We equip one customer's search-training building, where small robots have to pass for insects in floor voids and corridors.
We need a six-legged walking robot in the shape of a cockroach, steered from a phone.

1. It must read as a cockroach at a glance: domed wing cases, head shield, six legs that do the walking, and two feelers.
2. Without feelers or load it is at most 110 mm long, and it must walk through the customer's wall openings, 65 mm wide and 40 mm high.
3. It weighs at most 40 g without load.
4. It carries the customer's 10 g sensor, which has a 15 x 15 mm base and is taped to its back.
5. It runs at 300 mm/s on dry, level, hard indoor floors.
6. It runs for 20 minutes on a charge, and is charged in the robot from 5 V.
7. It turns both ways while running, on a radius of 250 mm or less.
8. It senses an obstacle ahead, light from ahead and from both sides, and touch on each feeler.
9. A hand-operated stop can be reached without tools, and our technician can change the battery without soldering.
10. We need ten a year, at no more than €1,200 each.
11. The maker is a small instrument workshop that assembles by hand. Its finest gear hob is module 0.3, and there is no money for moulds.

The designer's answer:

**What 40 grams and 300 mm/s ask for**

I estimate 32 g for the robot. With the sensor that makes 42 g, or 0.41 N. Six legs walk most simply as two alternating tripods, so three feet carry everything, and the single foot on one side carries about half: 0.2 N.

At this size a step of about 10 mm is possible, so the legs must make 25 to 30 steps a second. That rate decides the drive.

**One motor, not twelve servos**

A swing servo and a lift servo on each leg would allow any gait. Twelve linear servos of 1.5 g weigh 18 g, almost half the limit. They are also too slow: a 4 mm stroke in 40 ms needs 100 mm/s, and they give 50.

I choose one brushed N20 motor turning three crankshafts, each with two 2 mm throws half a turn apart. Each tripod is one rigid frame that circles on three crank pins. Lift and stride then come from the same circle.

A frame on three pins needs all cranks turning the same way. Crank wheels meshed directly would turn their neighbours backwards, so a 12-tooth idler stands between each pair. This sets the cranks 11.58 mm apart. A lengthwise shaft would need three right-angle gear pairs; with the motor across the body, one spur hob cuts every gear.

**The gear train**

A pinion of 8 teeth drives a wheel of 26, and a pinion of 10 on the same stud drives the rear crank's wheel of 26. The ratio is 3.25 x 2.6 = 8.45, and 6,300 rpm becomes 746 rpm, or 12.4 turns a second.

At 80% efficiency the cranks get 0.4 x 8.45 x 0.8 = 2.7 mN m. Lifting the whole weight takes 0.41 N x 2 mm = 0.8 mN m. Pushing with 0.2 N at feet that travel 2.65 times as far as the crank pins takes 1.1 mN m. These peaks fall a quarter turn apart. Stall gives 8.5 mN m, or 4.2 N at a crank pin.

The wheels are blackened free-cutting steel and the pinions and idlers brass, all turned and hobbed. The crank wheels have broached holes and sit on milled squares. A wire through each wheel and the frame holds the phase while the idlers go on.

**A leg as lever and spring**

Each leg's post turns in a bronze guide tube on its tripod. A fork on the leg straddles a fixed pin near the centreline, so 4 mm of crank travel swings the leg through 26 degrees. Measured across the body, the pins stand 7.3 to 8.5 mm from their posts.

Rigid legs would fail. The cranks would shake the body by about 1 mm either way at 25 Hz, which is 24 m/s² or 2.5 g, and the feet would leave the floor. So each leg is 0.5 mm spring wire. I estimate 9, 7 and 17 mm of give per newton at front, middle and rear. The loaded body then sinks about 1.3 mm and bounces near 14 Hz, below the step rate. The worst static stress is at the middle post: 0.2 N x 18.9 mm over 0.0123 mm³, or 310 MPa.

A jammed foot at motor stall is harsher. A middle foot then takes about 1.3 N, which puts roughly 1,700 MPa into the thigh beside its fork. Such wire breaks near 2,000 MPa and yields earlier, so a jam can bend the leg for good. A stall makes the supply sag by 0.2 V, and running at 0.21 of 0.8 A by about 0.05 V, so the controller cuts the motor at 0.15 V. It starts the motor on a ramp, so that a start is not taken for a stall. Whether the cut saves the leg has to be worked out; if not, the bridge needs a current limit.

**Steering without losing step**

A motor for each side would steer, but the two sides would lose the phase that makes tripods. Instead all six fulcrum pins sit on one sliding keel. Moving it 2 mm sideways shortens the levers on one side and lengthens them on the other.

Two bought lead-screw servos push the keel through open slots, and two turned guides take the legs' fore-and-aft thrust. At rated torque that thrust is about 1 N. The forks' angles turn up to 0.7 N of it sideways with the keel centred and up to 1 N at full lock, and friction adds to that. The servos give 0.8 N together steadily and 1.6 N at peak, and their screws hold without power. At full lock the load can exceed the steady force, so friction must be worked out, and the motor slowed during the move if need be.

**Frame, cage and shell**

The spine is 1.21 mm steel, laser-cut, with the seats for bushes, studs and motor reamed in one jig because they set the gear centres. Bushes 5 mm long carry the overhung cranks. Two 0.61 mm decks hold servos and boards. Spine, decks and spacers are silver-soldered in a jig; a cage of coppered bronze wire, with stainless rails, is soft-soldered to them.

The tripods are brass knuckles, bronze tubes and stainless wire, also silver-soldered in jigs. Their hoops pass over the gears and stay just over 1 mm under the shell at the top of the stroke.

The price decides the shell. Even a €3,000 mould would add €300 to each of a year's ten robots, a quarter of the price. So it is printed in resin with a 0.7 mm wall and painted. It pushes onto four posts with silicone grommets. Across the sensor's base the back curves by about 1 mm, which a foam pad takes up.

**Senses, power and wires**

The face board carries an infrared ranger, a light sensor, two hooded side detectors and a contact ring round each feeler. A radio board behind it links to the phone. The main board at the tail holds controller, motor bridge and charger, with the slide switch and a micro-B USB socket for the charger's 5 V underneath.

An 80 mAh lithium cell lies under the head, where it balances the motor. At 0.21 A it lasts 80/210 h, or 23 minutes. Ten thin wires run down the left flank and through two clips on the spine: four to the radio, three to the front servo and three to the cell. The motor has two wires of its own and the rear servo three.

**Building and mending it**

Frame and cage come first, then crankshafts, idlers and cranks. The tripods drop over the spine and are pinned, followed by keel, legs, rails, motor, compound gear, servos, boards and cell. The shell goes on last.

To change the cell, pull off the shell, cut the tape strap, pull the plug, and draw the cell's three wires out from under the crankshafts, where a way for their plug is still to be found. A leg is a bench job: the rail beneath it is unsoldered and its collar snipped. The motor's front screw is reached by slipping off the compound gear. Nothing is sealed, so the moving parts need grease every ten hours.

**Check against the brief**

1. Cockroach shape: met, with all the listed features.
2. Size: met for body, legs and feelers. Length is 98 mm of the 110 allowed. Width over the feet is at most about 57 mm at full steering lock. Height is 32.5 mm, and 34.5 mm if the cranks' full lift reaches the body, which leaves 5.5 mm in the opening for the sensor. Its height must be asked of the buyer; until then, passing with it isn't shown. Feelers that spread to 67 mm would miss the 65 mm and brush the sides, so each tip is bent 5 mm further inward. That brings their span to 67 - 2 x 5 = 57 mm, and they pass where the feet do.
3. Mass: 32 g estimated; to be confirmed on the scales.
4. Sensor: the torque covers 42 g; running with it is to be tested. I expect the robot to rear and lose stride on slopes.
5. Speed: to be tested. Two mean steps a turn give 2 x 10.6 x 12.4 = 263 mm/s; the feet move at about 410 mm/s in mid stroke, where they bear most. 300 lies between. If the test falls short, the gearing must be made faster by 300 over the measured speed: at 263 mm/s, 300/263 = 1.14 times.
6. Running time: 23 minutes calculated, to be tested. Charging in place from 5 V goes through the USB socket under the main board's rear edge; to be tested. The socket faces aft between the tail wires, its middle 8 mm below the shell's rim, so a plug reaches it with the shell on. It weighs about 0.3 g, under 1% of the robot.
7. Turning: about 180 mm radius estimated, to be tested. The left and right forks are set at different angles, so I expect a pull to the right that the servos must trim out.
8. Senses: all fitted; ranges and the feelers' light contacts to be tested.
9. Stop: met; the slide switch is reached by hand under the tail. Battery: it plugs in, but its wires run under the crankshafts, so changing it without soldering is to be tested. First a way past the clips and cranks must be found for the 4 mm wide plug, or the wires rerouted.
10. Price: not costed; parts and workshop hours have to be added up against the €1,200 before release. One motor, bought servos, one hob size, bent wire and the printed shell serve it.
11. Workshop limits: met, with module 0.3 gears and no moulds.

One fault stays open in the stance. The sprawled front and rear feet look right, but they also wipe about 6 and 9 mm sideways in each step, which costs grip and wears the caps. Both losses have to be worked out; if either is too great, these feet must be set more squarely out from their posts.

design.py (build123d, millimetres) builds the pieces and their assembly, and ends with product, the parts list, where each made piece names the folder of its shop programs. Its other words: bodies: what moves as one, the first standing still; joins: how the copies of a body hold; joints: a tree, each at 0 in the pose drawn; loops: pins that close a linkage; couples: gears, screws, belts and cables; cables: drawn only; order: each copy with the way it comes from, and how far; show: about six seconds of the product at work; carries: the load of its use; yearly: how many are made in a year; spec: the ratings, loads, sizes and flows of such a product; drives: what moves each axis; tools: tool points with their payload; balances: it walks, flies, swims or balances. Part 1 of 3:

FILE: design.py
"""Six-legged cockroach robot. One motor turns three crankshafts, which carry two tripods of legs round
in opposite phase. Each leg, a spring wire, swings about its post, levered on a pin of the keel; two linear
servos shift the keel sideways to steer. The head points to -y and the robot's left is +x."""

from math import acos, atan, atan2, ceil, cos, degrees, floor, hypot, pi, radians, sin, tan

from build123d import *


LEFT, RIGHT = 1, -1
SIDES = (LEFT, RIGHT)
FRONT, MIDDLE, REAR = range(3)
UP = (Align.CENTER, Align.CENTER, Align.MIN)

# Stock and fits
SHEET = 0.61
WIRE = 1.0  # uprights, posts, and the ISO 2338 horn pins
THIN_WIRE = 0.8  # rods, rails and stays
BEND_R = 2  # the bender leaves round corners
SOLDER_GAP = 0.05
RUN_GAP = 0.1  # pins in drilled holes
CUT_GAP = 0.2  # what slides along a laser-cut edge
END_PLAY = 0.05
PRESS = 0.03
LIGHT_PRESS = 0.02  # on squares and thin walls
REAMED_GAP = 0.03  # shafts in reamed holes
CHAMFER = 0.15
PIN_HOLE = WIRE + SOLDER_GAP
SCREW_D, SCREW_PITCH, SCREW_HOLE, SCREW_L = 1.6, 0.35, 1.8, 3  # M1.6

# Shell: rows are (y, half width, height above the rim)
RIM_Z = 23.4
SHELL_WALL = 0.7  # as thin as resin prints
WING_ROWS = [(-41.5, 2, 0.8), (-40.5, 6, 2.2), (-38, 11, 4.2), (-32, 16.5, 7), (-24, 20.3, 8.6), (-12, 22.4, 9.1), (0, 22.7, 8.7),
             (12, 22.2, 7.8), (24, 20.7, 6.3), (35, 17.2, 4.5), (43.5, 11, 2.7), (47.2, 6, 1.6), (48.5, 2, 0.8)]
WING_FULLNESS = 1.7
SHIELD_Y, SHIELD_SIZE = -38, (13, 11.4, 3.4)  # half width, half length, height
CROWN_Y, CROWN_SIZE = -36.3, (9.2, 8.6, 5.8)
NOTCH_AT, NOTCH_R = (13.2, -36.5), 1.1  # where the shield's rim meets a wing case
SOCKET_D, SOCKET_BORE, SOCKET_MOUTH = 3.4, 1.9, 1.6
SOCKET_Z, GROMMET_Z, POST_TOP_Z = 24.4, 24.8, 27
GROMMET_D, GROMMET_BORE, GROMMET_L = 2, 0.9, 1.8

# Gear train: (module, teeth, profile shift)
MODULE = 0.3  # the finest hob
GEAR_WHEEL = (MODULE, 26, 0)  # on the three crankshafts and on the compound pinion
IDLER = (MODULE, 12, 0.3)
COMPOUND_PINION = (MODULE, 10, 0.3)
MOTOR_PINION = (MODULE, 8, 0.3)
BACKLASH = 0.02
PRESSURE_ANGLE = 20
GEAR_W, PINION_W = 1.3, 1.5
RATIO = GEAR_WHEEL[1] / COMPOUND_PINION[1] * GEAR_WHEEL[1] / MOTOR_PINION[1]


def centres(a, b):
    return a[0] * ((a[1] + b[1]) / 2 + a[2] + b[2])


def tip_d(gear):
    return gear[0] * (gear[1] + 2 + 2 * gear[2])


AXLE_Z = 18.2
STATION = 2 * centres(GEAR_WHEEL, IDLER)
CRANK_Y = [-21.8 + k * STATION for k in range(3)]
IDLER_Y = [y + STATION / 2 for y in CRANK_Y[:2]]
COMPOUND_Y = CRANK_Y[REAR] + centres(GEAR_WHEEL, COMPOUND_PINION)
MOTOR_RISE = 44  # degrees above the line of the axles
MOTOR_Y = COMPOUND_Y + centres(GEAR_WHEEL, MOTOR_PINION) * cos(radians(MOTOR_RISE))
MOTOR_Z = AXLE_Z + centres(GEAR_WHEEL, MOTOR_PINION) * sin(radians(MOTOR_RISE))

# N20 motor, lying across the body: flat can, pilot and two M1.6 holes
MOTOR_D, MOTOR_FLATS, MOTOR_L, MOTOR_CAP = 12, 10, 15, 1.2
MOTOR_PILOT, MOTOR_HOLES, MOTOR_SHAFT_L = 4, 9, 4.6
MOTOR_TAG_Y, MOTOR_KNURL = 4.2, 1.08
MOTOR_RPM, MOTOR_RATED, MOTOR_STALL, GEAR_YIELD = 6300, 0.0004, 0.00125, 0.8  # torques in N m

# Spine and its bushes
SPINE_T = 1.21
SPINE_X = SPINE_T / 2
SPINE_Z, SPINE_TOP_Z, NOSE_Z = 13.8, 17.5, 20.7  # lower edge, upper edge between the lugs, and top of the nose
SPINE_ENDS = (-29.8, 19.4)
SPINE_TAIL_H = 0.3  # above the tail deck: the tail tapers off under the ends of the motor's wires in the main board
LUG_R, STUD_LUG_R, EAR_R, EAR_W = 2.8, 2, 3.3, 4.2  # round the bushes, the studs, and the motor's pilot and screws
TAB_L, TAB_PLAY, TAIL_TAB_Y = 1.5, 0.15, 17.2
SHAFT_D = 2
BUSH_D, BUSH_FLANGE_D, BUSH_FLANGE_L, BUSH_TAPER_L = 3, 3.6, 0.6, 0.8
BUSH_X = (-0.8, 4.2)
GEAR_X = BUSH_X[0] - END_PLAY - GEAR_W  # outer face of the crank gears
STUD_GEAR_X = -SPINE_X - RUN_GAP  # inner face of the gears that run on studs
WHEEL_GAP = 0.4  # between the compound gear and the rear crank's wheel, more than the end play of both
WHEEL_X = GEAR_X - WHEEL_GAP - GEAR_W  # outer face of the compound gear
IDLER_X = GEAR_X - WHEEL_GAP  # outer face of the idlers, which keeps their clips off the wheels
STUD_D, STUD_FLANGE_D, STUD_FLANGE_L, STUD_TIP = 2, 2.6, 0.4, 0.8
COMPOUND_JOURNAL_D = 1.2
IDLER_CLIP, COMPOUND_CLIP = (1.5, 4, 0.4), (0.8, 2.25, 0.2)  # DIN 6799: groove, outside, thickness
GROOVE_W = 0.5  # the narrowest blade
TIMING_R, TIMING_D = 2.6, 0.8  # a wire through each wheel and the spine holds the cranks in phase while the idlers go in
CLIP_D, CLIP_BEND_R, CLIP_X, CLIP_Z = 0.5, 0.7, (-0.4, 3.6, 2.4), (14.5, 16.55)  # root, bow and free end; bottom and top
CLIP_Y = [y - 2.4 for y in CRANK_Y[1:]]

# Crankshafts, cranks and their screwed pins
THROW = 2
CRANK_X, CRANK_T, CRANK_W = 4.3, 2, 2.7
SQUARE, WHEEL_SQUARE = 1.2, 1.6
JOURNAL_D, NECK_D, LEAD_IN = SHAFT_D - REAMED_GAP, 1.5, 0.25  # the compound wheel's teeth pass the neck by 0.5
CRANK_PIN_D, PIN_HEAD_D, PIN_HEAD_L = 1.9, 2.6, 0.7
PIN_THREAD_L, PIN_RELIEF_D, PIN_RELIEF_L = 1.95, 1.15, 0.7  # M1.6
PIN_KEY, PIN_KEY_L, PIN_PILOT_L = 0.9, 0.9, 1.2  # socket for a 0.9 hex key

# Tripods: knuckles, guide tubes, and the rods and hoops that tie three of them into one frame; above the shell's rim
KNUCKLE_X = CRANK_X + CRANK_T + RUN_GAP
KNUCKLE_W = (3.2, 2.4, 3.2)  # the middle posts stand inboard of the other tripod's side rod
KNUCKLE_H, KNUCKLE_EDGE = 2.7, 1.2  # height, and from the tube's axis to the front and outer faces
POST_LEAD = 2.1  # a post stands this far ahead of its crank pin
POST_X = [KNUCKLE_X + w - KNUCKLE_EDGE for w in KNUCKLE_W]
TUBE_D, TUBE_TOP_Z = 1.5, 24.8
SIDE_ROD_Z, HOOK_R, HOOK_TAIL = 14.4, (TUBE_D + SOLDER_GAP + THIN_WIRE) / 2, 1.6
HOOP_D, HOOP_BEND_R, HOOP_KNEE_Z, HOOP_Z, HOOP_RUN = 1.2, 2.4, 24.2, 27.2, 3
HOOP_LAP = (TUBE_D + HOOP_D) / 2
HOOP_SPAN = hypot(POST_X[FRONT] + POST_X[MIDDLE], STATION - 2 * HOOP_LAP)

# Legs: thigh length, knee height, foot along and aft of the thigh, thigh's angle aft at mid stroke
LEGS = [(10.1, 10, 11, -13.9, 5), (10.3, 10.6, 18.8, 1.6, 6), (10.1, 8.4, 18, 15.7, 14)]
SWING = 26  # degrees, running straight
HIP_Z, THIGH_ROOT, LEG_TOP_Z = 8.4, 3.3, 26.2
LEG_D, LEG_BEND_R = 0.5, 1  # the spring wire inside the black sleeve
LEG_SLEEVE_D, KNEE_D = 1, 1.6
BALL_D, BALL_L = 1.7, 1.2
BALL_Z = HIP_Z + LEG_BEND_R + BALL_L / 2
TUBE_Z = BALL_Z + BALL_L / 2 + END_PLAY
COLLAR_D, COLLAR_L, COLLAR_PLAY = 1.2, 1.1, 0.15
TIP_D, TIP_L, TIP_END, TIP_R = 2, 3.8, 0.5, 0.5
FORK_L, FORK_W, FORK_ROOT, FORK_TAIL, FORK_NECK = 11.6, 2.9, 5.2, 3, 1.9
FORK_SET = {LEFT: (-3, -9, -3), RIGHT: (28, 28, 28)}  # degrees that a thigh lies aft of its fork's line; left and right forks pass 0.8 apart
SHOE_D, SHOE_WAIST, SHOE_GROOVE, SHOE_L = 2.3, 1.4, 0.9, 1.5

# Linear servo on an open board, about its lead screw, with the horn toward +y
SERVO_HALF, SERVO_INSIDE, SERVO_FRAME_X, SERVO_STROKE = 7.5, 4.9, 6.5, 7
SERVO_BOARD_Y, SERVO_BOARD_Z, SERVO_TOP = (-10.2, 3.9), 3.9, 4.5
SERVO_FRAME_Y, SERVO_FLOOR, SERVO_RAIL_Y = (-9.3, 1.5), -2.2, -2.2
SERVO_HOLE, SERVO_HOLES, SERVO_SPARE_HOLES = 1.1, [(side * 5.5, 2.7) for side in SIDES], [(side * 6.3, -9) for side in SIDES]
SERVO_WHEEL, SERVO_WHEEL_X, SERVO_WHEEL_W = (0.2, 34, 0), 6.7, 0.8
SERVO_IDLER_Y, SERVO_MOTOR_Y, SERVO_SCREW_D, SERVO_LEAD = -5.1, -7.3, 1.2, 0.25
SERVO_MOTOR_D, SERVO_MOTOR_L = 4, 8
HORN_Y, HORN_Z, HORN_PIN_L = 2.9, (-1.6, -0.6), 4
HORN_HOLE = WIRE - LIGHT_PRESS  # opened with a hand broach; the pin goes in with the horn on an anvil
FRONT_SERVO_Y, FRONT_SERVO_Z = -31.7, 13
REAR_SERVO_Y, REAR_SERVO_Z = 16, 8.4
STEER = 2
LOCK = 360 * STEER / SERVO_LEAD  # degrees of the lead screw
SERVO_NUT_FLATS, SERVO_NUT_L = 2.5, 0.8  # DIN 934 M1, soldered under a deck: it keeps the servo's board off the steel
SMALL_SCREW_D, SMALL_SCREW_PITCH, SMALL_SCREW_L = 1, 0.25, 2  # M1

# Keel and its two guides
KEEL_Z = FRONT_SERVO_Z + HORN_Z[1] + CUT_GAP
KEEL_W, KEEL_WING, KEEL_WING_TIP, KEEL_WING_ROOT = 3, 8.6, 2.6, 10.4  # strip; a wing's span, and its length at tip and root
KEEL_ENDS = (FRONT_SERVO_Y + HORN_Y, REAR_SERVO_Y - HORN_Y)
KEEL_STEP_Y, KEEL_STEP_ANGLE, KEEL_BEND_R = 6.4, 55, 1
KEEL_SLOT, KEEL_OVER = 0.5, 1  # an open slot's root and mouth, from its horn pin: the servos take no thrust
KEEL_SKEW = ceil(degrees(atan(2 * STEER / (KEEL_ENDS[1] - KEEL_ENDS[0]))))  # with the servos at opposite ends
KEEL_PIN_D, KEEL_PIN_L = 0.8, 8  # ISO 2338
GUIDE_Y = (-17.6, -6.2)  # midway between keel pins
GUIDE_Z, GUIDE_L = KEEL_Z - END_PLAY, 2.2
GUIDE_BOSS_D, GUIDE_DISC_D, GUIDE_HUB_D = 2.3, 5, 2.6

# Decks and wire cage
HEAD_DECK_Z, TAIL_DECK_Z = FRONT_SERVO_Z + SERVO_TOP + SERVO_NUT_L, REAR_SERVO_Z + SERVO_TOP + SERVO_NUT_L
DECK_EDGE, DECK_SCREW_EDGE, DECK_NOTCH_X, DECK_CORNER_R = 1.5, 2, 3, 0.8
DECK_OVER = 0.8  # a wire passes through its deck, for a fillet of solder on both sides
UPRIGHT_X, UPRIGHT_Y, UPRIGHT_KNEE_Z = 10.9, -28.6, 9.8
HEAD_DECK_Y = -27.5  # rear edge, which the tripods pass on their way in
FERRULE_D, FERRULE_SPIGOT, FERRULE_L = 2.2, 1.7, 2.9
STAY_X, STAY_Z, STAY_BEND_R, STAY_NECK, STAY_OVER = 8.8, 20.7, 1.6, 1.6, 0.4
ARM_LAP, ARM_END = 5.5, (8.1, -38.2)
RAIL_X, RAIL_Z, RAIL_END_Y, RAIL_OVER = 12.6, 5, 6.5, 1.3
REAR_STAY_Y, REAR_STAY_Z = 18.8, 8.2
REAR_POST_X, REAR_POST_Y = 10.7, 22
TAIL_DECK_Y, TAIL_BEAM_W, TAIL_WING_Y = 14.4, 2.6, 19.5  # front edge, cross beam, and the wings for the posts
NODE_D, NODE_L = 2.2, 3
TAIL_X, TAIL_Y, TAIL_LOOP, TAIL_BEND_R, TAIL_GAP = 9.1, 42.4, 4, 1.8, 1.2
SPACER_D, SPACER_SPIGOT, SPACER_L = 3, 2.4, 2.3

# Boards and their wire pads
BOARD_T = 1.0
RADIO_W, RADIO_Y = 15, (-42.2, -28.8)
MAIN_W, MAIN_Y = 18.4, (17.8, 41)
RADIO_Z, MAIN_Z = HEAD_DECK_Z + SHEET + SPACER_L, TAIL_DECK_Z + SHEET + SPACER_L
BOARD_SCREW_X = 5.2
RADIO_HOLES = [(side * BOARD_SCREW_X, -35.9) for side in SIDES]
MAIN_HOLES = [(side * BOARD_SCREW_X, 20.2) for side in SIDES]
PAD_PITCH = 1.27
HARNESS_PADS = [(7.9, 24 + k * PAD_PITCH) for k in range(7)]
MOTOR_PADS = [(side * PAD_PITCH / 2, 19.2) for side in SIDES]
REAR_SERVO_PADS = [(-7.9, 28.6 + k * PAD_PITCH) for k in range(3)]
RADIO_IN_PADS = [(1 + k * PAD_PITCH, -30.2) for k in range(4)]
RADIO_OUT_PADS = [(-x, y) for x, y in RADIO_IN_PADS]
FACE_PADS = [((k - 1.5) * PAD_PITCH, 8.1) for k in range(4)]
SWITCH_AT, SWITCH_SIZE, SWITCH_TRAVEL = (4.5, 31.5), (3.8, 8.6, 6.5), 2
KNOB_SEAT = 1.5  # depth of the knob's slide in the switch
CELL_SOCKET_AT, CELL_SOCKET_SIZE = (6.3, 37.5), (4.25, 5, 2.9)  # JST SM03B-SRSS-TB, mouth to the left
PLUG_SIZE, PLUG_OUT, PLUG_PITCH = (5, 4, 2), 2, 1  # JST SHR-03V-S
CHARGING_AT, CHARGING_SIZE, CHARGING_WALL = (0, 39.1), (7.5, 5, 2.5), 0.3  # USB micro-B under the board, mouth aft and just past its edge

# Face, in the plane of its board
FACE_Y, FACE_Z, FACE_LEAN = -42.3, 14.2, 16
FACE_OUTLINE = [(3.6, -8.8), (6, -5.5), (7.6, 2), (7.6, 5.6), (5, 9.3)]
FACE_CORNER_R = 2.5
STAY_PAD, STAY_HOLE = (6.2, 4.2), 0.9
RANGER_V, RANGER_SIZE = 3.3, (6.2, 3.1, 2.6)
LIGHT_V, LIGHT_SIZE = 7.1, (3.4, 2.8, 1.9)  # SFH 320, PLCC-2
EYE_AT, EYE_TURN, EYE_SIZE = (4.4, -0.5), 35, (1.4, 2.1, 0.8)  # SFH 3710
HOOD_D, HOOD_BORE, HOOD_L = 4.4, 3.2, 3.5
EYEBALL_D, EYEBALL_SET, PUPIL_D = 3.4, 1.3, 1.2
CHIN_STRIP_V, CHIN_STRIP, CHIN_PAD, CHIN_PAD_SIZE = -4, (0.6, 8), (3.2, -5.4), (1.2, 1.6)  # bare contacts for the programmer's clip
LEAD_HOLE = 0.5
FEELER_AT, FEELER_D, SLEEVE_D = (4.2, 6.7), 0.3, 0.7
RING_D, RING_L = 2, 1.8
RING_HOLE, RING_BORE, RING_LIP, RING_LIP_L = 1.5, 0.9, 0.7, 0.5
CROOK_V, CROOK_DEPTH, CROOK_R = 3.1, 1.4, 1.35  # the feeler's spring, behind the board
FEELER_BEND_R, FEELER_SWEEP_R = 2, 60
FEELER_MID, FEELER_TIP = (18.5, -59, 16.8), (28.5, -74.3, 18.6)  # the tips pass a 65 mm opening

# Cell: lithium pouch 451020, 4.5 x 10 x 20 at the most
CELL_SIZE, CELL_Y, CELL_Z = (19.4, 10, 4.4), -34.4, 4.3
TAPE_T, TAPE_L = 0.1, 2.3
TAPE_EDGE_Y = CELL_Y - CELL_SIZE[1] / 2 - TAPE_T + TAPE_L
GUARD_T, STRAP_W = 0.3, 3

FACE = Plane((0, FACE_Y, FACE_Z), x_dir=(1, 0, 0), z_dir=(0, -cos(radians(FACE_LEAN)), -sin(radians(FACE_LEAN))))
FRONT_SERVO = Pos(0, FRONT_SERVO_Y, FRONT_SERVO_Z)
REAR_SERVO = Pos(0, REAR_SERVO_Y, REAR_SERVO_Z) * Rot(0, 0, 180)


def on_face(u, v, out=0.0):
    return FACE.from_local_coords((u, v, out))


def across(x, y, z, turn=0.0):
    """The place of a round piece whose axis points to the robot's left; its own x points aft, turned upward by turn."""
    return Plane((x, y, z), x_dir=(0, cos(radians(turn)), sin(radians(turn))), z_dir=(1, 0, 0)).location


# ---------------------------------------------------------------- bent wire

def bends(corners, radius):
    """For each inner corner of a wire: where its bend starts, its middle, and where it ends."""
    points = [Vector(c) for c in corners]
    radii = radius if isinstance(radius, tuple) else [radius] * len(points)
    arcs = []
    for before, corner, after, r in zip(points, points[1:], points[2:], radii):
        back, ahead = (before - corner).normalized(), (after - corner).normalized()
        half = radians(back.get_angle(ahead)) / 2
        middle = corner + (back + ahead).normalized() * (r / sin(half) - r)
        arcs.append((corner + back * (r / tan(half)), middle, corner + ahead * (r / tan(half))))
    return arcs


def bent_wire(corners, d, radius=BEND_R, bore=0.0):
    with BuildPart() as wire:
        with BuildLine() as path:
            here = Vector(corners[0])
            for start, middle, end in bends(corners, radius):
                Line(here, start)
                ThreePointArc(start, middle, end)
                here = end
            Line(here, corners[-1])
        with BuildSketch(Plane(corners[0], z_dir=Vector(corners[1]) - Vector(corners[0]))):
            Circle(d / 2)
            if bore:
                Circle(bore / 2, mode=Mode.SUBTRACT)
        sweep(path=path.wire())
    return wire.part


def straight_wire(d, length):
    with BuildPart() as wire:
        Cylinder(d / 2, length, align=UP)
    return wire.part


# ---------------------------------------------------------------- gears

def gear_face(gear):
    """Involute teeth, the first on the x axis."""
    module, teeth, shift = gear
    alpha = radians(PRESSURE_ANGLE)
    pitch_r = module * teeth / 2
    base_r, tip_r, root_r = pitch_r * cos(alpha), tip_d(gear) / 2, pitch_r + module * (shift - 1.25)
    thickness = module * (pi / 2 + 2 * shift * tan(alpha)) - BACKLASH

    def flank(r, side, k):
        roll = acos(min(base_r / r, 1))
        angle = 2 * pi * k / teeth + side * (thickness / (2 * pitch_r) + tan(alpha) - alpha - tan(roll) + roll)
        return r * cos(angle), r * sin(angle)

    radii = (root_r, (root_r + 2 * tip_r) / 3, tip_r)
    with BuildSketch() as face:
        with BuildLine():
            for k in range(teeth):
                ThreePointArc(*[flank(r, -1, k) for r in radii])
                Line(flank(tip_r, -1, k), flank(tip_r, 1, k))
                ThreePointArc(*[flank(r, 1, k) for r in reversed(radii)])
                Line(flank(root_r, 1, k), flank(root_r, -1, k + 1))
        make_face()
    return face.sketch


def spur_gear(gear, width, bore):
    teeth = gear_face(gear)
    with BuildPart() as wheel:
        extrude(teeth, amount=width)
        Cylinder(bore / 2, width, align=UP, mode=Mode.SUBTRACT)
    return wheel.part


def in_mesh(driver, turn, follower, bearing):
    """How far a gear is turned that meshes with the driver and lies on that bearing from it."""
    return bearing + 180 + (180 + (bearing - turn) * driver[1]) / follower[1]


IDLER_W = STUD_GEAR_X - IDLER_X
CLUSTER_L = STUD_GEAR_X - WHEEL_X
COMPOUND_BORE = COMPOUND_JOURNAL_D + RUN_GAP


def make_gear_wheel():
    """Keyed on its crankshaft's square; the timing hole points down when the cranks lie level."""
    teeth = gear_face(GEAR_WHEEL)
    with BuildPart() as wheel:
        with BuildSketch():
            add(teeth)
            Rectangle(WHEEL_SQUARE, WHEEL_SQUARE, mode=Mode.SUBTRACT)
            with Locations((0, -TIMING_R)):
                Circle(TIMING_D / 2, mode=Mode.SUBTRACT)
        extrude(amount=GEAR_W)
    return wheel.part


def make_compound_wheel():
    return spur_gear(GEAR_WHEEL, GEAR_W, SHAFT_D)


def make_idler():
    return spur_gear(IDLER, IDLER_W, STUD_D)


def make_motor_pinion():
    """Pressed on by its countersunk side until it is flush with the shaft's end."""
    gear = spur_gear(MOTOR_PINION, PINION_W, WIRE)
    with BuildPart() as pinion:
        add(gear)
        with Locations((0, 0, PINION_W)):
            CounterSinkHole(WIRE / 2, WIRE / 2 + CHAMFER, counter_sink_angle=90)
    return pinion.part


def make_compound_pinion():
    teeth = gear_face(COMPOUND_PINION)
    with BuildPart() as pinion:
        with BuildSketch(Plane.XY.offset(GEAR_W)):
            add(teeth)
        extrude(amount=CLUSTER_L - GEAR_W)
        Cylinder((SHAFT_D + PRESS) / 2, GEAR_W, align=UP)
        chamfer(pinion.edges().sort_by(Axis.Z)[0], CHAMFER)
        Cylinder(COMPOUND_BORE / 2, CLUSTER_L, align=UP, mode=Mode.SUBTRACT)
    return pinion.part


# ---------------------------------------------------------------- turned pieces: (diameter, z) along the outside

SHAFT_END = CRANK_X + CRANK_T
WHEEL_SEAT_X = GEAR_X + GEAR_W
SHAFT_PROFILE = [(NECK_D - 2 * LEAD_IN, -SHAFT_END), (NECK_D, LEAD_IN - SHAFT_END), (NECK_D, GEAR_X), (JOURNAL_D, GEAR_X + LEAD_IN),
                 (JOURNAL_D, CRANK_X), (NECK_D, CRANK_X), (NECK_D, SHAFT_END - LEAD_IN), (NECK_D - 2 * LEAD_IN, SHAFT_END)]
BUSH_SEAT_D, STUD_SEAT_D = BUSH_D + LIGHT_PRESS, STUD_D + PRESS
BUSH_PROFILE = [(BUSH_SEAT_D - 2 * CHAMFER, BUSH_X[0]), (BUSH_SEAT_D, BUSH_X[0] + CHAMFER), (BUSH_SEAT_D, SPINE_X), (BUSH_FLANGE_D, SPINE_X),
                (BUSH_FLANGE_D, SPINE_X + BUSH_FLANGE_L), (BUSH_D, SPINE_X + BUSH_FLANGE_L + BUSH_TAPER_L), (BUSH_D, BUSH_X[1])]
GUIDE_PROFILE = [(GUIDE_BOSS_D, 0), (GUIDE_BOSS_D, SHEET + 2 * END_PLAY), (GUIDE_DISC_D, SHEET + 2 * END_PLAY), (GUIDE_DISC_D, SPINE_Z - GUIDE_Z),
                 (GUIDE_HUB_D, SPINE_Z - GUIDE_Z), (GUIDE_HUB_D, GUIDE_L)]


def clip_x(gear_x, clip):
    """The outer wall of a stud's groove, on which its clip bears."""
    return gear_x - END_PLAY - clip[2]


def stud_end(d, gear_x, clip):
    wall = clip_x(gear_x, clip)
    return [(d - 2 * CHAMFER, wall - STUD_TIP), (d, wall - STUD_TIP + CHAMFER), (d, wall), (clip[0], wall), (clip[0], wall + GROOVE_W), (d, wall + GROOVE_W)]


IDLER_STUD_PROFILE = stud_end(JOURNAL_D, IDLER_X, IDLER_CLIP) + [
    (JOURNAL_D, -SPINE_X), (STUD_SEAT_D, CHAMFER - SPINE_X), (STUD_SEAT_D, SPINE_X), (STUD_FLANGE_D, SPINE_X), (STUD_FLANGE_D, SPINE_X + STUD_FLANGE_L)]
COMPOUND_STUD_PROFILE = stud_end(COMPOUND_JOURNAL_D, WHEEL_X, COMPOUND_CLIP) + [
    (COMPOUND_JOURNAL_D, STUD_GEAR_X + END_PLAY), (STUD_SEAT_D, STUD_GEAR_X + END_PLAY), (STUD_SEAT_D, SPINE_X - CHAMFER), (STUD_SEAT_D - 2 * CHAMFER, SPINE_X)]


def spigoted(d, spigot, length):
    """Stands on z = 0, with its spigot down in a deck."""
    return [(spigot, -SHEET), (spigot, 0), (d, 0), (d, length)]


SPACER_PROFILE = spigoted(SPACER_D, SPACER_SPIGOT, SPACER_L)
FERRULE_PROFILE = spigoted(FERRULE_D, FERRULE_SPIGOT, FERRULE_L)


def turned(profile, bore=0.0):
    with BuildPart() as piece:
        with BuildSketch(Plane.XZ):
            Polygon((bore / 2, profile[0][1]), *[(d / 2, z) for d, z in profile], (bore / 2, profile[-1][1]), align=None)
        revolve(axis=Axis.Z)
    return piece.part


def make_bush():
    return turned(BUSH_PROFILE, SHAFT_D)


def make_idler_stud():
    return turned(IDLER_STUD_PROFILE)


def make_compound_stud():
    """Pressed in until it is flush with the spine's left face, where the motor backs it."""
    return turned(COMPOUND_STUD_PROFILE)


def make_keel_guide():
    """The keel slides between its disc and the head of a screw, and bears fore and aft on its boss."""
    return turned(GUIDE_PROFILE, SCREW_D)


def make_spacer():
    return turned(SPACER_PROFILE, SCREW_D)


def make_ferrule():
    """Gives a post of the shell 3.5 mm of solder in place of a deck's thickness."""
    return turned(FERRULE_PROFILE, PIN_HOLE)


def make_crankshaft():
    """The three squares keep round corners, which spares the corners of the broached holes."""
    blank = turned(SHAFT_PROFILE)
    with BuildPart() as shaft:
        add(blank)
        for square, start, end in ((SQUARE, -SHAFT_END, -CRANK_X), (WHEEL_SQUARE, GEAR_X, WHEEL_SEAT_X), (SQUARE, CRANK_X, SHAFT_END)):
            with BuildSketch(Plane.XY.offset(start)):
                Circle(SHAFT_D)
                Rectangle(square + LIGHT_PRESS, square + LIGHT_PRESS, mode=Mode.SUBTRACT)
            extrude(amount=end - start, mode=Mode.SUBTRACT)
    return shaft.part


PIN_THREAD_END = [(PIN_RELIEF_D, -PIN_THREAD_L), (SCREW_D, (SCREW_D - PIN_RELIEF_D) / 2 - PIN_THREAD_L), (SCREW_D, -PIN_RELIEF_L),
                  (PIN_RELIEF_D, -PIN_RELIEF_L), (PIN_RELIEF_D, 0), (CRANK_PIN_D, 0)]
PIN_L = RUN_GAP + KNUCKLE_W[FRONT] + RUN_GAP
CRANK_PIN_PROFILE = PIN_THREAD_END + [(CRANK_PIN_D, PIN_L), (PIN_HEAD_D, PIN_L), (PIN_HEAD_D, PIN_L + PIN_HEAD_L)]
MIDDLE_PIN_PROFILE = PIN_THREAD_END + [(CRANK_PIN_D, RUN_GAP + KNUCKLE_W[MIDDLE])]


def socketed(profile):
    blank = turned(profile)
    with BuildPart() as screw:
        add(blank)
        with BuildSketch(Plane.XY.offset(profile[-1][1])):
            RegularPolygon(PIN_KEY / 2, 6, major_radius=False)
        extrude(amount=-PIN_KEY_L, mode=Mode.SUBTRACT)
        with Locations(Plane.XY.offset(profile[-1][1] - PIN_PILOT_L)):
            Cylinder(PIN_KEY / 2, PIN_PILOT_L - PIN_KEY_L, align=UP, mode=Mode.SUBTRACT)
    return screw.part


def make_crank_pin():
    """A shoulder screw: the shoulder seats on the crank, and the head keeps the knuckle on."""
    return socketed(CRANK_PIN_PROFILE)


def make_middle_crank_pin():
    """Headless, because the other tripod's side rod passes its end."""
    return socketed(MIDDLE_PIN_PROFILE)


def make_node():
    """Takes a rail crosswise and the foot of an upright lengthwise."""
    with BuildPart() as node:
        with BuildSketch(Plane.XZ):
            with BuildLine():
                RadiusArc((0, -NODE_D / 2), (NODE_D / 2, 0), -NODE_D / 2)
                Polyline((NODE_D / 2, 0), (NODE_D / 2, NODE_L - NODE_D / 2), (PIN_HOLE / 2, NODE_L - NODE_D / 2), (PIN_HOLE / 2, 0), (0, 0), (0, -NODE_D / 2))
            make_face()
        revolve(axis=Axis.Z)
        Cylinder((THIN_WIRE + SOLDER_GAP) / 2, 2 * NODE_D, rotation=(90, 0, 0), mode=Mode.SUBTRACT)
    return node.part


def make_contact_ring():
    """Its shank sits in the board, and its head is soldered on the front. The feeler stands 0.2 free of the lip, and meets it when its tip is pushed 8 mm aside."""
    with BuildPart() as ring:
        Cylinder(RING_D / 2, RING_L, align=UP)
        chamfer(ring.edges().sort_by(Axis.Z)[-1], 2 * CHAMFER)
        with Locations((0, 0, -BOARD_T)):
            Cylinder((RING_HOLE - 2 * SOLDER_GAP) / 2, BOARD_T, align=UP)
            Cylinder(RING_BORE / 2, BOARD_T + RING_L - RING_LIP_L, align=UP, mode=Mode.SUBTRACT)
        with Locations((0, 0, RING_L - RING_LIP_L)):
            Cone(RING_BORE / 2, 0, RING_BORE / 2 / tan(radians(59)), align=UP, mode=Mode.SUBTRACT)
        Cylinder(RING_LIP / 2, RING_L, align=UP, mode=Mode.SUBTRACT)
    return ring.part


# ---------------------------------------------------------------- cranks and tripods

def make_crank():
    with BuildPart() as crank:
        with BuildSketch():
            SlotCenterPoint((THROW / 2, 0), (THROW, 0), CRANK_W)
            Rectangle(SQUARE, SQUARE, mode=Mode.SUBTRACT)
            with Locations((THROW, 0)):
                Circle(SCREW_D / 2, mode=Mode.SUBTRACT)
        extrude(amount=CRANK_T)
    return crank.part


def knuckle(width):
    """Runs on a crank pin and holds a guide tube; its round end passes the motor. The origin is on the tube's axis, and +x is outboard."""
    with BuildPart() as block:
        with BuildSketch(Plane.YZ.offset(KNUCKLE_EDGE)):
            with Locations((POST_LEAD, 0)):
                Circle(KNUCKLE_H / 2)
                Rectangle(POST_LEAD + KNUCKLE_EDGE, KNUCKLE_H, align=(Align.MAX, Align.CENTER))
                Circle((CRANK_PIN_D + RUN_GAP) / 2, mode=Mode.SUBTRACT)
        extrude(amount=-width)
        Cylinder((TUBE_D + SOLDER_GAP) / 2, KNUCKLE_H, mode=Mode.SUBTRACT)
    return block.part


def make_knuckle():
    return knuckle(KNUCKLE_W[FRONT])


def make_middle_knuckle():
    return knuckle(KNUCKLE_W[MIDDLE])


def make_guide_tube():
    return turned([(TUBE_D, 0), (TUBE_D, TUBE_TOP_Z - TUBE_Z)], LEG_D + RUN_GAP)


def make_side_rod():
    """Hooked half round a guide tube at each end; the origin is on the front tube's axis, and +x is outboard."""
    span = 2 * STATION
    with BuildPart() as rod:
        with BuildLine() as path:
            Line((-HOOK_R, HOOK_TAIL), (-HOOK_R, 0))
            ThreePointArc((-HOOK_R, 0), (0, -HOOK_R), (HOOK_R, 0))
            Line((HOOK_R, 0), (HOOK_R, span))
            ThreePointArc((HOOK_R, span), (0, span + HOOK_R), (-HOOK_R, span))
            Line((-HOOK_R, span), (-HOOK_R, span - HOOK_TAIL))
        with BuildSketch(Plane((-HOOK_R, HOOK_TAIL, 0), z_dir=(0, -1, 0))):
            Circle(THIN_WIRE / 2)
        sweep(path=path.wire())
    return rod.part


HOOP_FOOT_Z = AXLE_Z + KNUCKLE_H / 2
HOOP_PATH = [(0, 0, HOOP_FOOT_Z), (0, 0, HOOP_KNEE_Z), (HOOP_RUN, 0, HOOP_Z), (HOOP_SPAN - HOOP_RUN, 0, HOOP_Z), (HOOP_SPAN, 0, HOOP_KNEE_Z), (HOOP_SPAN, 0, HOOP_FOOT_Z)]


def make_hoop():
    return bent_wire(HOOP_PATH, HOOP_D, HOOP_BEND_R)


# ---------------------------------------------------------------- legs

def sole(station, side):
    """The knee, and the middle of the foot tip's end when its rim rests on the floor."""
    thigh, knee_z, along, aft, _ = LEGS[station]
    slope = atan2(knee_z - TIP_R, hypot(along - thigh, aft))
    return Vector(thigh, 0, knee_z), Vector(along, side * aft, (TIP_D / 2 - TIP_R) * cos(slope) + TIP_R * (1 - sin(slope)))


def leg_path(station, side):
    """The thigh's root lies level, in the tail of its fork."""
    knee, foot = sole(station, side)
    rise = [(THIGH_ROOT, 0, HIP_Z)] if knee.Z > HIP_Z else []
    return [(0, 0, LEG_TOP_Z), (0, 0, HIP_Z), *rise, knee, foot + (knee - foot).normalized() * TIP_END]


def make_left_front_leg():
    return bent_wire(leg_path(FRONT, LEFT), LEG_D, LEG_BEND_R)


def make_right_front_leg():
    return mirror(make_left_front_leg(), Plane.XZ)


def make_left_middle_leg():
    return bent_wire(leg_path(MIDDLE, LEFT), LEG_D, LEG_BEND_R)


def make_right_middle_leg():
    return mirror(make_left_middle_leg(), Plane.XZ)


def make_left_rear_leg():
    return bent_wire(leg_path(REAR, LEFT), LEG_D, LEG_BEND_R)


def make_right_rear_leg():
    return mirror(make_left_rear_leg(), Plane.XZ)


def make_hip_ball():
    """Soldered to its leg on the bench; the guide tube stands on it."""
    with BuildPart() as ball:
        Sphere(BALL_D / 2)
        Box(2 * BALL_D, 2 * BALL_D, BALL_L, mode=Mode.INTERSECT)
        Cylinder((LEG_D + SOLDER_GAP) / 2, BALL_D, mode=Mode.SUBTRACT)
    return ball.part


def make_collar():
    """Crimped on over a shim; it carries only the leg's own weight, and is snipped off to change the leg."""
    return turned([(COLLAR_D, 0), (COLLAR_D, COLLAR_L)], LEG_D)


def fork(station, side):
    """The prongs lie along +x. The thigh is soldered into the slot of the tail, which sets its angle."""
    edge = [(0, FORK_NECK / 2), (FORK_ROOT - 2.6, FORK_NECK / 2), (FORK_ROOT - 0.6, FORK_W / 2), (FORK_L - 1.5, FORK_W / 2), (FORK_L, FORK_W / 2 - 0.3)]
    with BuildPart() as lever:
        with BuildSketch():
            Circle(FORK_NECK / 2)
            Polygon(*[(x, -y) for x, y in edge], *reversed(edge), align=None)
            SlotCenterPoint((FORK_L, 0), (FORK_ROOT, 0), SHOE_WAIST + CUT_GAP, mode=Mode.SUBTRACT)
            with Locations(Rot(0, 0, 180 + side * FORK_SET[side][station])):
                Rectangle(FORK_TAIL, FORK_NECK, align=(Align.MIN, Align.CENTER))
                with Locations((FORK_TAIL, 0)):
                    SlotOverall(2 * FORK_TAIL + TAB_PLAY, LEG_D + TAB_PLAY, mode=Mode.SUBTRACT)
        extrude(amount=SHEET)
    return lever.part


def make_fork():
    return fork(FRONT, LEFT)


def make_middle_fork():
    return fork(MIDDLE, LEFT)


def make_right_fork():
    return fork(FRONT, RIGHT)


SHOE_PROFILE = [(SHOE_D, -SHOE_L / 2), (SHOE_D, -SHOE_GROOVE / 2), (SHOE_WAIST, -SHOE_GROOVE / 2), (SHOE_WAIST, SHOE_GROOVE / 2), (SHOE_D, SHOE_GROOVE / 2), (SHOE_D, SHOE_L / 2)]


def make_shoe():
    """Rides up and down a keel pin, and rolls in the slot of a fork."""
    return turned(SHOE_PROFILE, KEEL_PIN_D + RUN_GAP)


def stroke(station, side):
    """+1 for the legs of the tripod that stands aft, -1 for those that stand forward."""
    return -side if station == MIDDLE else side


def post(station, side):
    return Vector(side * POST_X[station], CRANK_Y[station] + stroke(station, side) * THROW - POST_LEAD, 0)


def keel_pin(station, side):
    """The fulcrum about which the crank's throw swings the fork through SWING."""
    lean = LEGS[station][4] - FORK_SET[side][station]
    aft_end, fore_end = (tan(radians(lean + way * SWING / 2)) for way in SIDES)
    lever = 2 * THROW / (aft_end - fore_end)
    return Vector(side * (POST_X[station] - lever), CRANK_Y[station] - POST_LEAD - lever * (aft_end + fore_end) / 2, 0)


def shoe_at(station, side):
    return keel_pin(station, side) + Vector(0, 0, HIP_Z)


def leg_place(station, side):
    aft = LEGS[station][4] + stroke(station, side) * SWING / 2
    return Pos(post(station, side)) * Rot(0, 0, aft if side == LEFT else 180 - aft)


def tip_place(station, side):
    knee, foot = sole(station, side)
    return leg_place(station, side) * Plane(foot, z_dir=knee - foot).location


def fork_way(station, side):
    return (keel_pin(station, side) - post(station, side)).normalized()


# ---------------------------------------------------------------- frame

SPINE_SEATS = ([(y, AXLE_Z, BUSH_D) for y in CRANK_Y] + [(y, AXLE_Z, STUD_D) for y in (*IDLER_Y, COMPOUND_Y)]
               + [(MOTOR_Y, MOTOR_Z, MOTOR_PILOT + REAMED_GAP)])
SPINE_HOLES = ([(MOTOR_Y + side * MOTOR_HOLES / 2, MOTOR_Z, SCREW_HOLE) for side in SIDES] + [(y, CLIP_Z[0], CLIP_D + SOLDER_GAP) for y in CLIP_Y]
               + [(y, AXLE_Z - TIMING_R, TIMING_D) for y in CRANK_Y])
HEAD_TAB_Y = SPINE_ENDS[0] + TAB_L / 2


def make_spine():
    """Lies in its own xy plane: x is the robot's y, and y its z. Nose and tail lie on the decks, each with a tab through them."""
    nose, tail = SPINE_ENDS
    head_z, seat_z, chest_y = HEAD_DECK_Z + SHEET, TAIL_DECK_Z + SHEET, HEAD_DECK_Y + TAB_PLAY
    with BuildPart() as spine:
        with BuildSketch():
            Polygon((nose + 1, NOSE_Z), (nose, NOSE_Z - 1), (nose, HEAD_DECK_Z + END_PLAY), (nose + TAB_L, HEAD_DECK_Z + END_PLAY), (nose + TAB_L, head_z),
                    (chest_y, head_z), (chest_y, SPINE_Z + 2), (chest_y + 2, SPINE_Z), (TAIL_DECK_Y - TAB_PLAY, SPINE_Z), (TAIL_DECK_Y - TAB_PLAY, seat_z),
                    (TAIL_TAB_Y - TAB_L / 2, seat_z), (TAIL_TAB_Y - TAB_L / 2, TAIL_DECK_Z + END_PLAY), (TAIL_TAB_Y + TAB_L / 2, TAIL_DECK_Z + END_PLAY),
                    (TAIL_TAB_Y + TAB_L / 2, seat_z), (tail, seat_z), (tail, seat_z + SPINE_TAIL_H), (MOTOR_Y + MOTOR_HOLES / 2, seat_z + 2.5), (MOTOR_Y + MOTOR_HOLES / 2, MOTOR_Z),
                    (MOTOR_Y - MOTOR_HOLES / 2, MOTOR_Z), (MOTOR_Y - MOTOR_HOLES / 2 - 1, SPINE_TOP_Z + 1.5), (CRANK_Y[REAR], SPINE_TOP_Z),
                    (CRANK_Y[FRONT], SPINE_TOP_Z), (CRANK_Y[FRONT], NOSE_Z), align=None)
            with Locations([(y, AXLE_Z) for y in CRANK_Y]):
                Circle(LUG_R)
            with Locations([(y, AXLE_Z) for y in IDLER_Y]):
                Circle(STUD_LUG_R)
            with Locations((MOTOR_Y, MOTOR_Z)):
                Circle(EAR_R)
                SlotCenterToCenter(MOTOR_HOLES, EAR_W)
            with Locations([(y, GUIDE_Z) for y in GUIDE_Y]):
                Rectangle(GUIDE_HUB_D + RUN_GAP, SCREW_L + CUT_GAP, align=(Align.CENTER, Align.MIN), mode=Mode.SUBTRACT)
            for y, z, d in SPINE_SEATS + SPINE_HOLES:
                with Locations((y, z)):
                    Circle(d / 2, mode=Mode.SUBTRACT)
        extrude(amount=SPINE_T)
    return spine.part


SOCKETS = [(side * x, y) for x, y in ((UPRIGHT_X, UPRIGHT_Y), (REAR_POST_X, REAR_POST_Y)) for side in SIDES]
FRONT_NUTS = [(x, FRONT_SERVO_Y + y) for x, y in SERVO_HOLES]
REAR_NUTS = [(x, REAR_SERVO_Y - y) for x, y in SERVO_HOLES]


def seats(places, d):
    return [(*at, d + SOLDER_GAP) for at in places]


HEAD_DECK_HOLES = (seats(RADIO_HOLES, SPACER_SPIGOT) + [(*at, SERVO_HOLE) for at in FRONT_NUTS] + seats(SOCKETS[:2], FERRULE_SPIGOT)
                   + seats([(side * STAY_X, UPRIGHT_Y) for side in SIDES], THIN_WIRE))
TAIL_DECK_HOLES = seats(MAIN_HOLES, SPACER_SPIGOT) + [(*at, SERVO_HOLE) for at in REAR_NUTS] + seats(SOCKETS[2:], FERRULE_SPIGOT)


def deck(half_outline, tab_y, holes):
    with BuildPart() as plate:
        with BuildSketch() as blank:
            Polygon(*half_outline, *[(-x, y) for x, y in reversed(half_outline)], align=None)
            fillet(blank.vertices(), DECK_CORNER_R)
            with Locations((0, tab_y)):
                Rectangle(SPINE_T + TAB_PLAY, TAB_L + TAB_PLAY, mode=Mode.SUBTRACT)
            for x, y, d in holes:
                with Locations((x, y)):
                    Circle(d / 2, mode=Mode.SUBTRACT)
        extrude(amount=SHEET)
    return plate.part


def make_head_deck():
    """The arms' outer corners are cut away for the head stays."""
    (screw_x, screw_y), wing_x, wing_y = RADIO_HOLES[0], UPRIGHT_X + DECK_EDGE, UPRIGHT_Y + DECK_EDGE
    arm_x, arm_y = screw_x + DECK_SCREW_EDGE, screw_y - DECK_SCREW_EDGE
    outline = [(DECK_NOTCH_X, UPRIGHT_Y - DECK_EDGE - DECK_SCREW_EDGE), (DECK_NOTCH_X, arm_y), (arm_x - DECK_EDGE, arm_y), (arm_x, arm_y + DECK_EDGE),
               (arm_x, UPRIGHT_Y - DECK_EDGE), (wing_x, UPRIGHT_Y - DECK_EDGE), (wing_x, wing_y), (UPRIGHT_X, wing_y), (STAY_X + WIRE, HEAD_DECK_Y)]
    return deck(outline, HEAD_TAB_Y, HEAD_DECK_HOLES)


def make_tail_deck():
    beam_x, waist_x, wing_x = RAIL_X + WIRE / 2, MAIN_HOLES[0][0] + DECK_SCREW_EDGE, REAR_POST_X + DECK_EDGE
    beam_y, back_y, ear_y = TAIL_DECK_Y + TAIL_BEAM_W, REAR_POST_Y + DECK_EDGE, REAR_NUTS[0][1] - DECK_EDGE
    outline = [(DECK_NOTCH_X, TAIL_DECK_Y), (DECK_NOTCH_X, ear_y), (waist_x, ear_y), (waist_x, TAIL_DECK_Y), (beam_x, TAIL_DECK_Y), (beam_x, beam_y), (waist_x, beam_y),
               (waist_x, TAIL_WING_Y), (wing_x, TAIL_WING_Y), (wing_x, back_y), (DECK_NOTCH_X, back_y), (DECK_NOTCH_X, MAIN_HOLES[0][1])]
    return deck(outline, TAIL_TAB_Y, TAIL_DECK_HOLES)


KEEL_DROP = FRONT_SERVO_Z - REAR_SERVO_Z
KEEL_HOLES = seats([tuple(keel_pin(station, side))[:2] for station in range(3) for side in SIDES], KEEL_PIN_D)


def keel_plan(stretch=0.0):
    """The keel from above; its flat blank is longer by stretch."""
    ends = (KEEL_ENDS[0], KEEL_ENDS[1] + stretch)
    wing = [(KEEL_W / 2, -KEEL_WING_ROOT / 2), (KEEL_WING / 2, -KEEL_WING_TIP / 2), (KEEL_WING / 2, KEEL_WING_TIP / 2), (KEEL_W / 2, KEEL_WING_ROOT / 2)]
    with BuildSketch() as plan:
        with Locations((0, sum(ends) / 2)):
            Rectangle(KEEL_W, ends[1] - ends[0] + 2 * KEEL_OVER)
        with Locations([(0, y) for y in GUIDE_Y]):
            Polygon(*wing, *[(-x, -y) for x, y in wing], align=None)
            SlotCenterToCenter(2 * STEER, GUIDE_BOSS_D + CUT_GAP, mode=Mode.SUBTRACT)
        for y, way in zip(ends, (-1, 1)):
            SlotCenterPoint((0, y + way * KEEL_OVER), (0, y - way * KEEL_SLOT), WIRE + CUT_GAP, mode=Mode.SUBTRACT)
        for x, y, d in KEEL_HOLES:
            with Locations((x, y)):
                Circle(d / 2, mode=Mode.SUBTRACT)
    return plan.sketch


def make_keel():
    """Lies in the robot's own frame. It slides sideways on its guides, and a servo's horn pin runs in the slot at each end."""
    plan = keel_plan()
    step_y, low_z = KEEL_STEP_Y + KEEL_DROP / tan(radians(KEEL_STEP_ANGLE)), KEEL_Z - KEEL_DROP
    lean = SHEET * tan(radians(KEEL_STEP_ANGLE / 2))
    front_y, rear_y = KEEL_ENDS[0] - KEEL_W, KEEL_ENDS[1] + KEEL_W
    with BuildPart() as keel:
        with BuildSketch(Plane.YZ) as side_view:
            Polygon((front_y, KEEL_Z), (KEEL_STEP_Y, KEEL_Z), (step_y, low_z), (rear_y, low_z), (rear_y, low_z + SHEET),
                    (step_y + lean, low_z + SHEET), (KEEL_STEP_Y + lean, KEEL_Z + SHEET), (front_y, KEEL_Z + SHEET), align=None)
            for y, r in ((KEEL_STEP_Y, KEEL_BEND_R), (KEEL_STEP_Y + lean, KEEL_BEND_R + SHEET), (step_y, KEEL_BEND_R + SHEET), (step_y + lean, KEEL_BEND_R)):
                fillet(side_view.vertices().filter_by_position(Axis.X, y - 0.01, y + 0.01), r)
        extrude(amount=KEEL_WING, both=True)
        extrude(plan, amount=SPINE_Z, mode=Mode.INTERSECT)
    return keel.part


# ---------------------------------------------------------------- wire cage

STRUT = Vector(UPRIGHT_X - RAIL_X, 0, UPRIGHT_KNEE_Z - RAIL_Z).normalized()
UPRIGHT_PATH = [(0, 0, POST_TOP_Z), (0, 0, UPRIGHT_KNEE_Z), Vector(RAIL_X - UPRIGHT_X, 0, RAIL_Z) + STRUT * THIN_WIRE / 2]
REAR_STAY_PATH = [(0, RAIL_END_Y, RAIL_Z + THIN_WIRE / 2), (0, RAIL_END_Y, TAIL_DECK_Z - WIRE / 2), (0, REAR_STAY_Y, TAIL_DECK_Z - WIRE / 2), (0, REAR_STAY_Y, REAR_STAY_Z)]
TAIL_PATH = [(0, TAIL_WING_Y, 0), (0, TAIL_Y, 0), (0, TAIL_Y, -TAIL_LOOP), (0, TAIL_Y - TAIL_LOOP, -TAIL_LOOP), (0, TAIL_Y - TAIL_LOOP, -TAIL_GAP)]
CLIP_PATH = [(CLIP_X[0], 0, CLIP_Z[0]), (CLIP_X[1], 0, CLIP_Z[0]), (CLIP_X[1], 0, CLIP_Z[1]), (CLIP_X[2], 0, CLIP_Z[1])]
REAR_POST_Z = TAIL_DECK_Z - DECK_OVER
RAIL_L = RAIL_END_Y - UPRIGHT_Y + 2 * RAIL_OVER
CELL_TOP_Z = CELL_Z + CELL_SIZE[2]
ARM_Z = CELL_TOP_Z + GUARD_T + THIN_WIRE / 2


def stay_path(side):
    u, v = STAY_PAD
    return [(side * STAY_X, UPRIGHT_Y, HEAD_DECK_Z - DECK_OVER), (side * STAY_X, UPRIGHT_Y, STAY_Z), on_face(side * u, v, -STAY_NECK), on_face(side * u, v, BOARD_T + STAY_OVER)]


def cell_arm_path(side):
    x, z = UPRIGHT_X - (WIRE + THIN_WIRE) / 2, ARM_Z
    return [(side * x, UPRIGHT_Y, z + ARM_LAP), (side * x, UPRIGHT_Y, z), (side * ARM_END[0], ARM_END[1], z)]


def make_upright():
    return bent_wire(UPRIGHT_PATH, WIRE)


def make_rear_stay():
    return bent_wire(REAR_STAY_PATH, WIRE)


def make_tail_wire():
    return bent_wire(TAIL_PATH, THIN_WIRE, TAIL_BEND_R)


def make_left_head_stay():
    return bent_wire(stay_path(LEFT), THIN_WIRE, STAY_BEND_R)


def make_right_head_stay():
    return mirror(make_left_head_stay(), Plane.YZ)


CELL_ARM_RUN = Vector(cell_arm_path(LEFT)[2]) - Vector(cell_arm_path(LEFT)[1])
CELL_ARM_PATH = [(0, 0, ARM_LAP), (0, 0, 0), (CELL_ARM_RUN.length, 0, 0)]


def make_cell_arm():
    """The cell is strapped up against the two arms."""
    return bent_wire(CELL_ARM_PATH, THIN_WIRE)


def make_rail():
    return straight_wire(THIN_WIRE, RAIL_L)

def make_rear_post():
    return straight_wire(WIRE, POST_TOP_Z - REAR_POST_Z)


def make_harness_clip():
    """Holds the harness against the spine, clear of keel and cranks; the wires are laid in from above, through a gap of 1.8."""
    return bent_wire(CLIP_PATH, CLIP_D, CLIP_BEND_R)


# ---------------------------------------------------------------- shell

def dome(rows, fullness, wall=0.0):
    """A smooth dome on the rim's plane through rows of (y, half width, height); with wall, the room under it."""
    guide = Edge.make_spline([Vector(half, y, height) for y, half, height in rows])
    middle, reach = (rows[0][0] + rows[-1][0]) / 2, (rows[-1][0] - rows[0][0]) / 2
    sections = []
    for k in range(25):
        half, y, height = guide @ (k / 24)
        y = middle + (y - middle) * (1 - 1.6 * wall / reach)
        half, height = max(half - 1.2 * wall, 0.5), height - wall
        base = -2 * wall
        turns = [pi * i / 12 for i in range(13)]
        arch = [Vector(half * cos(t) * abs(cos(t)) ** (2 / fullness - 1), y, RIM_Z + height * abs(sin(t)) ** (2 / fullness)) for t in turns]
        skirt = [Vector(-half, y, RIM_Z + base - 1), Vector(half, y, RIM_Z + base - 1)]
        corners = [arch[-1], *skirt, arch[0]]
        sections.append(Wire([Edge.make_spline(arch, parameters=list(range(13))), *[Edge.make_line(a, b) for a, b in zip(corners, corners[1:])]]))
    return Solid.make_loft(sections)


def oval_rows(y, size):
    half, length, height = size
    return [(y - length * cos(t), half * sin(t), height * sin(t)) for t in (radians(a) for a in range(9, 172, 18))]


DOMES = [(WING_ROWS, WING_FULLNESS), (oval_rows(SHIELD_Y, SHIELD_SIZE), 2), (oval_rows(CROWN_Y, CROWN_SIZE), 1.7)]


def make_shell():
    """Wing cases, head shield and crown in one skin, with four sockets. The posts bear on their floors, and a lip keeps each grommet in."""
    with BuildPart(mode=Mode.PRIVATE) as sockets:
        with Locations([(*at, SOCKET_Z) for at in SOCKETS]):
            Cylinder(SOCKET_D / 2, 10, align=UP)
    rooms = [dome(rows, fullness, SHELL_WALL) - sockets.part for rows, fullness in DOMES]
    with BuildPart() as shell:
        for rows, fullness in DOMES:
            add(dome(rows, fullness))
        for room in rooms:
            add(room, mode=Mode.SUBTRACT)
        split(bisect_by=Plane.XY.offset(RIM_Z + END_PLAY))
        with BuildSketch(Plane.XY.offset(RIM_Z)):
            with Locations(NOTCH_AT):
                RegularPolygon(NOTCH_R, 3, rotation=180)
            mirror(about=Plane.YZ)
        extrude(amount=SHIELD_SIZE[2], mode=Mode.SUBTRACT)
        with Locations([(*at, SOCKET_Z) for at in SOCKETS]):
            Cylinder(SOCKET_MOUTH / 2, POST_TOP_Z - SOCKET_Z, align=UP, mode=Mode.SUBTRACT)
        with Locations([(*at, GROMMET_Z) for at in SOCKETS]):
            Cylinder(SOCKET_BORE / 2, POST_TOP_Z - GROMMET_Z, align=UP, mode=Mode.SUBTRACT)
    return shell.part


def make_grommet():
    """Silicone sleeve, squeezed 18% between post and socket: the four hold 9 N, and the shell pulls off by hand."""
    return turned([(GROMMET_D, 0), (GROMMET_D, GROMMET_L)], GROMMET_BORE)


# ---------------------------------------------------------------- boards and face

def level_board(width, ends, holes):
    with BuildPart() as board:
        with BuildSketch():
            with Locations((0, sum(ends) / 2)):
                RectangleRounded(width, ends[1] - ends[0], 1)
            with Locations(holes):
                Circle(SCREW_HOLE / 2, mode=Mode.SUBTRACT)
        extrude(amount=BOARD_T)
    return board.part


def make_main_board():
    return level_board(MAIN_W, MAIN_Y, MAIN_HOLES)


def make_radio_board():
    return level_board(RADIO_W, RADIO_Y, RADIO_HOLES)


def make_face_board():
    with BuildPart() as board:
        with BuildSketch() as shield:
            Polygon(*FACE_OUTLINE, *[(-u, v) for u, v in reversed(FACE_OUTLINE)], align=None)
            fillet(shield.vertices(), FACE_CORNER_R)
            for side in SIDES:
                with Locations((side * STAY_PAD[0], STAY_PAD[1])):
                    Circle(STAY_HOLE / 2, mode=Mode.SUBTRACT)
                with Locations((side * FEELER_AT[0], FEELER_AT[1])):
                    Circle(RING_HOLE / 2, mode=Mode.SUBTRACT)
                with Locations((side * FEELER_AT[0], CROOK_V)):
                    Circle(LEAD_HOLE / 2, mode=Mode.SUBTRACT)
        extrude(amount=BOARD_T)
    return board.part


EYE_AXIS = Plane.XY.rotated((0, EYE_TURN, 0))


def make_eye_hood():
    """Covers a side detector, which looks outward through the pupil; its mitred foot stands on the board, and its mouth ends in two points."""
    with BuildPart() as hood:
        with BuildSketch(EYE_AXIS.offset(-HOOD_D / 2)):
            Circle(HOOD_D / 2)
            Circle(HOOD_BORE / 2, mode=Mode.SUBTRACT)
        extrude(amount=HOOD_L + HOOD_D / 2)
        with Locations(EYE_AXIS.offset(HOOD_L + 1.6)):
            Cylinder(2.4, 2 * HOOD_D, rotation=(0, 90, 0), mode=Mode.SUBTRACT)
        with Locations(EYE_AXIS.offset(EYEBALL_SET)):
            Sphere(EYEBALL_D / 2, arc_size1=0, align=UP)
            Cylinder(PUPIL_D / 2, 2 * EYEBALL_D, mode=Mode.SUBTRACT)
        split(bisect_by=Plane.XY)
    return hood.part


def feeler_path(side):
    """From its solder joint back round the crook, and forward through the ring, in which it is centred while the solder sets."""
    u, v = side * FEELER_AT[0], FEELER_AT[1]
    far = [(side * x, y, z) for x, y, z in (FEELER_MID, FEELER_TIP)]
    crook = [on_face(u, CROOK_V, BOARD_T + STAY_OVER), on_face(u, CROOK_V, -CROOK_DEPTH), on_face(u, v, -CROOK_DEPTH)]
    return [*crook, on_face(u, v, BOARD_T + RING_L + 1), *far]


FEELER_RADII = (CROOK_R, CROOK_R, FEELER_BEND_R, FEELER_SWEEP_R)


def make_left_feeler():
    return bent_wire(feeler_path(LEFT), FEELER_D, FEELER_RADII)


def make_right_feeler():
    return mirror(make_left_feeler(), Plane.YZ)


# ---------------------------------------------------------------- cell mounting

def make_cell_guard():
    """Film that keeps the cell arms and the servo's wheel off the pouch; it lies behind the yellow tape."""
    with BuildPart() as guard:
        Box(CELL_SIZE[0], CELL_Y + CELL_SIZE[1] / 2 - TAPE_EDGE_Y, GUARD_T, align=(Align.CENTER, Align.MIN, Align.MIN))
    return guard.part


# ---------------------------------------------------------------- bought parts, to their outer sizes

def make_cell_strap():
    """Two turns of clear tape, lengthwise round the cell and over both arms"""
    half, top = CELL_SIZE[0] / 2, ARM_Z + THIN_WIRE / 2 - CELL_Z
    side = [(half, 0), (half, top - THIN_WIRE / 2), (half - THIN_WIRE / 2, top)]
    with BuildPart() as strap:
        with BuildSketch(Plane.XZ):
            inside = Polygon(*side, *[(-x, z) for x, z in reversed(side)], align=None, mode=Mode.PRIVATE)
            offset(inside, TAPE_T, mode=Mode.ADD)
            add(inside, mode=Mode.SUBTRACT)
        extrude(amount=-STRAP_W)
    return strap.part
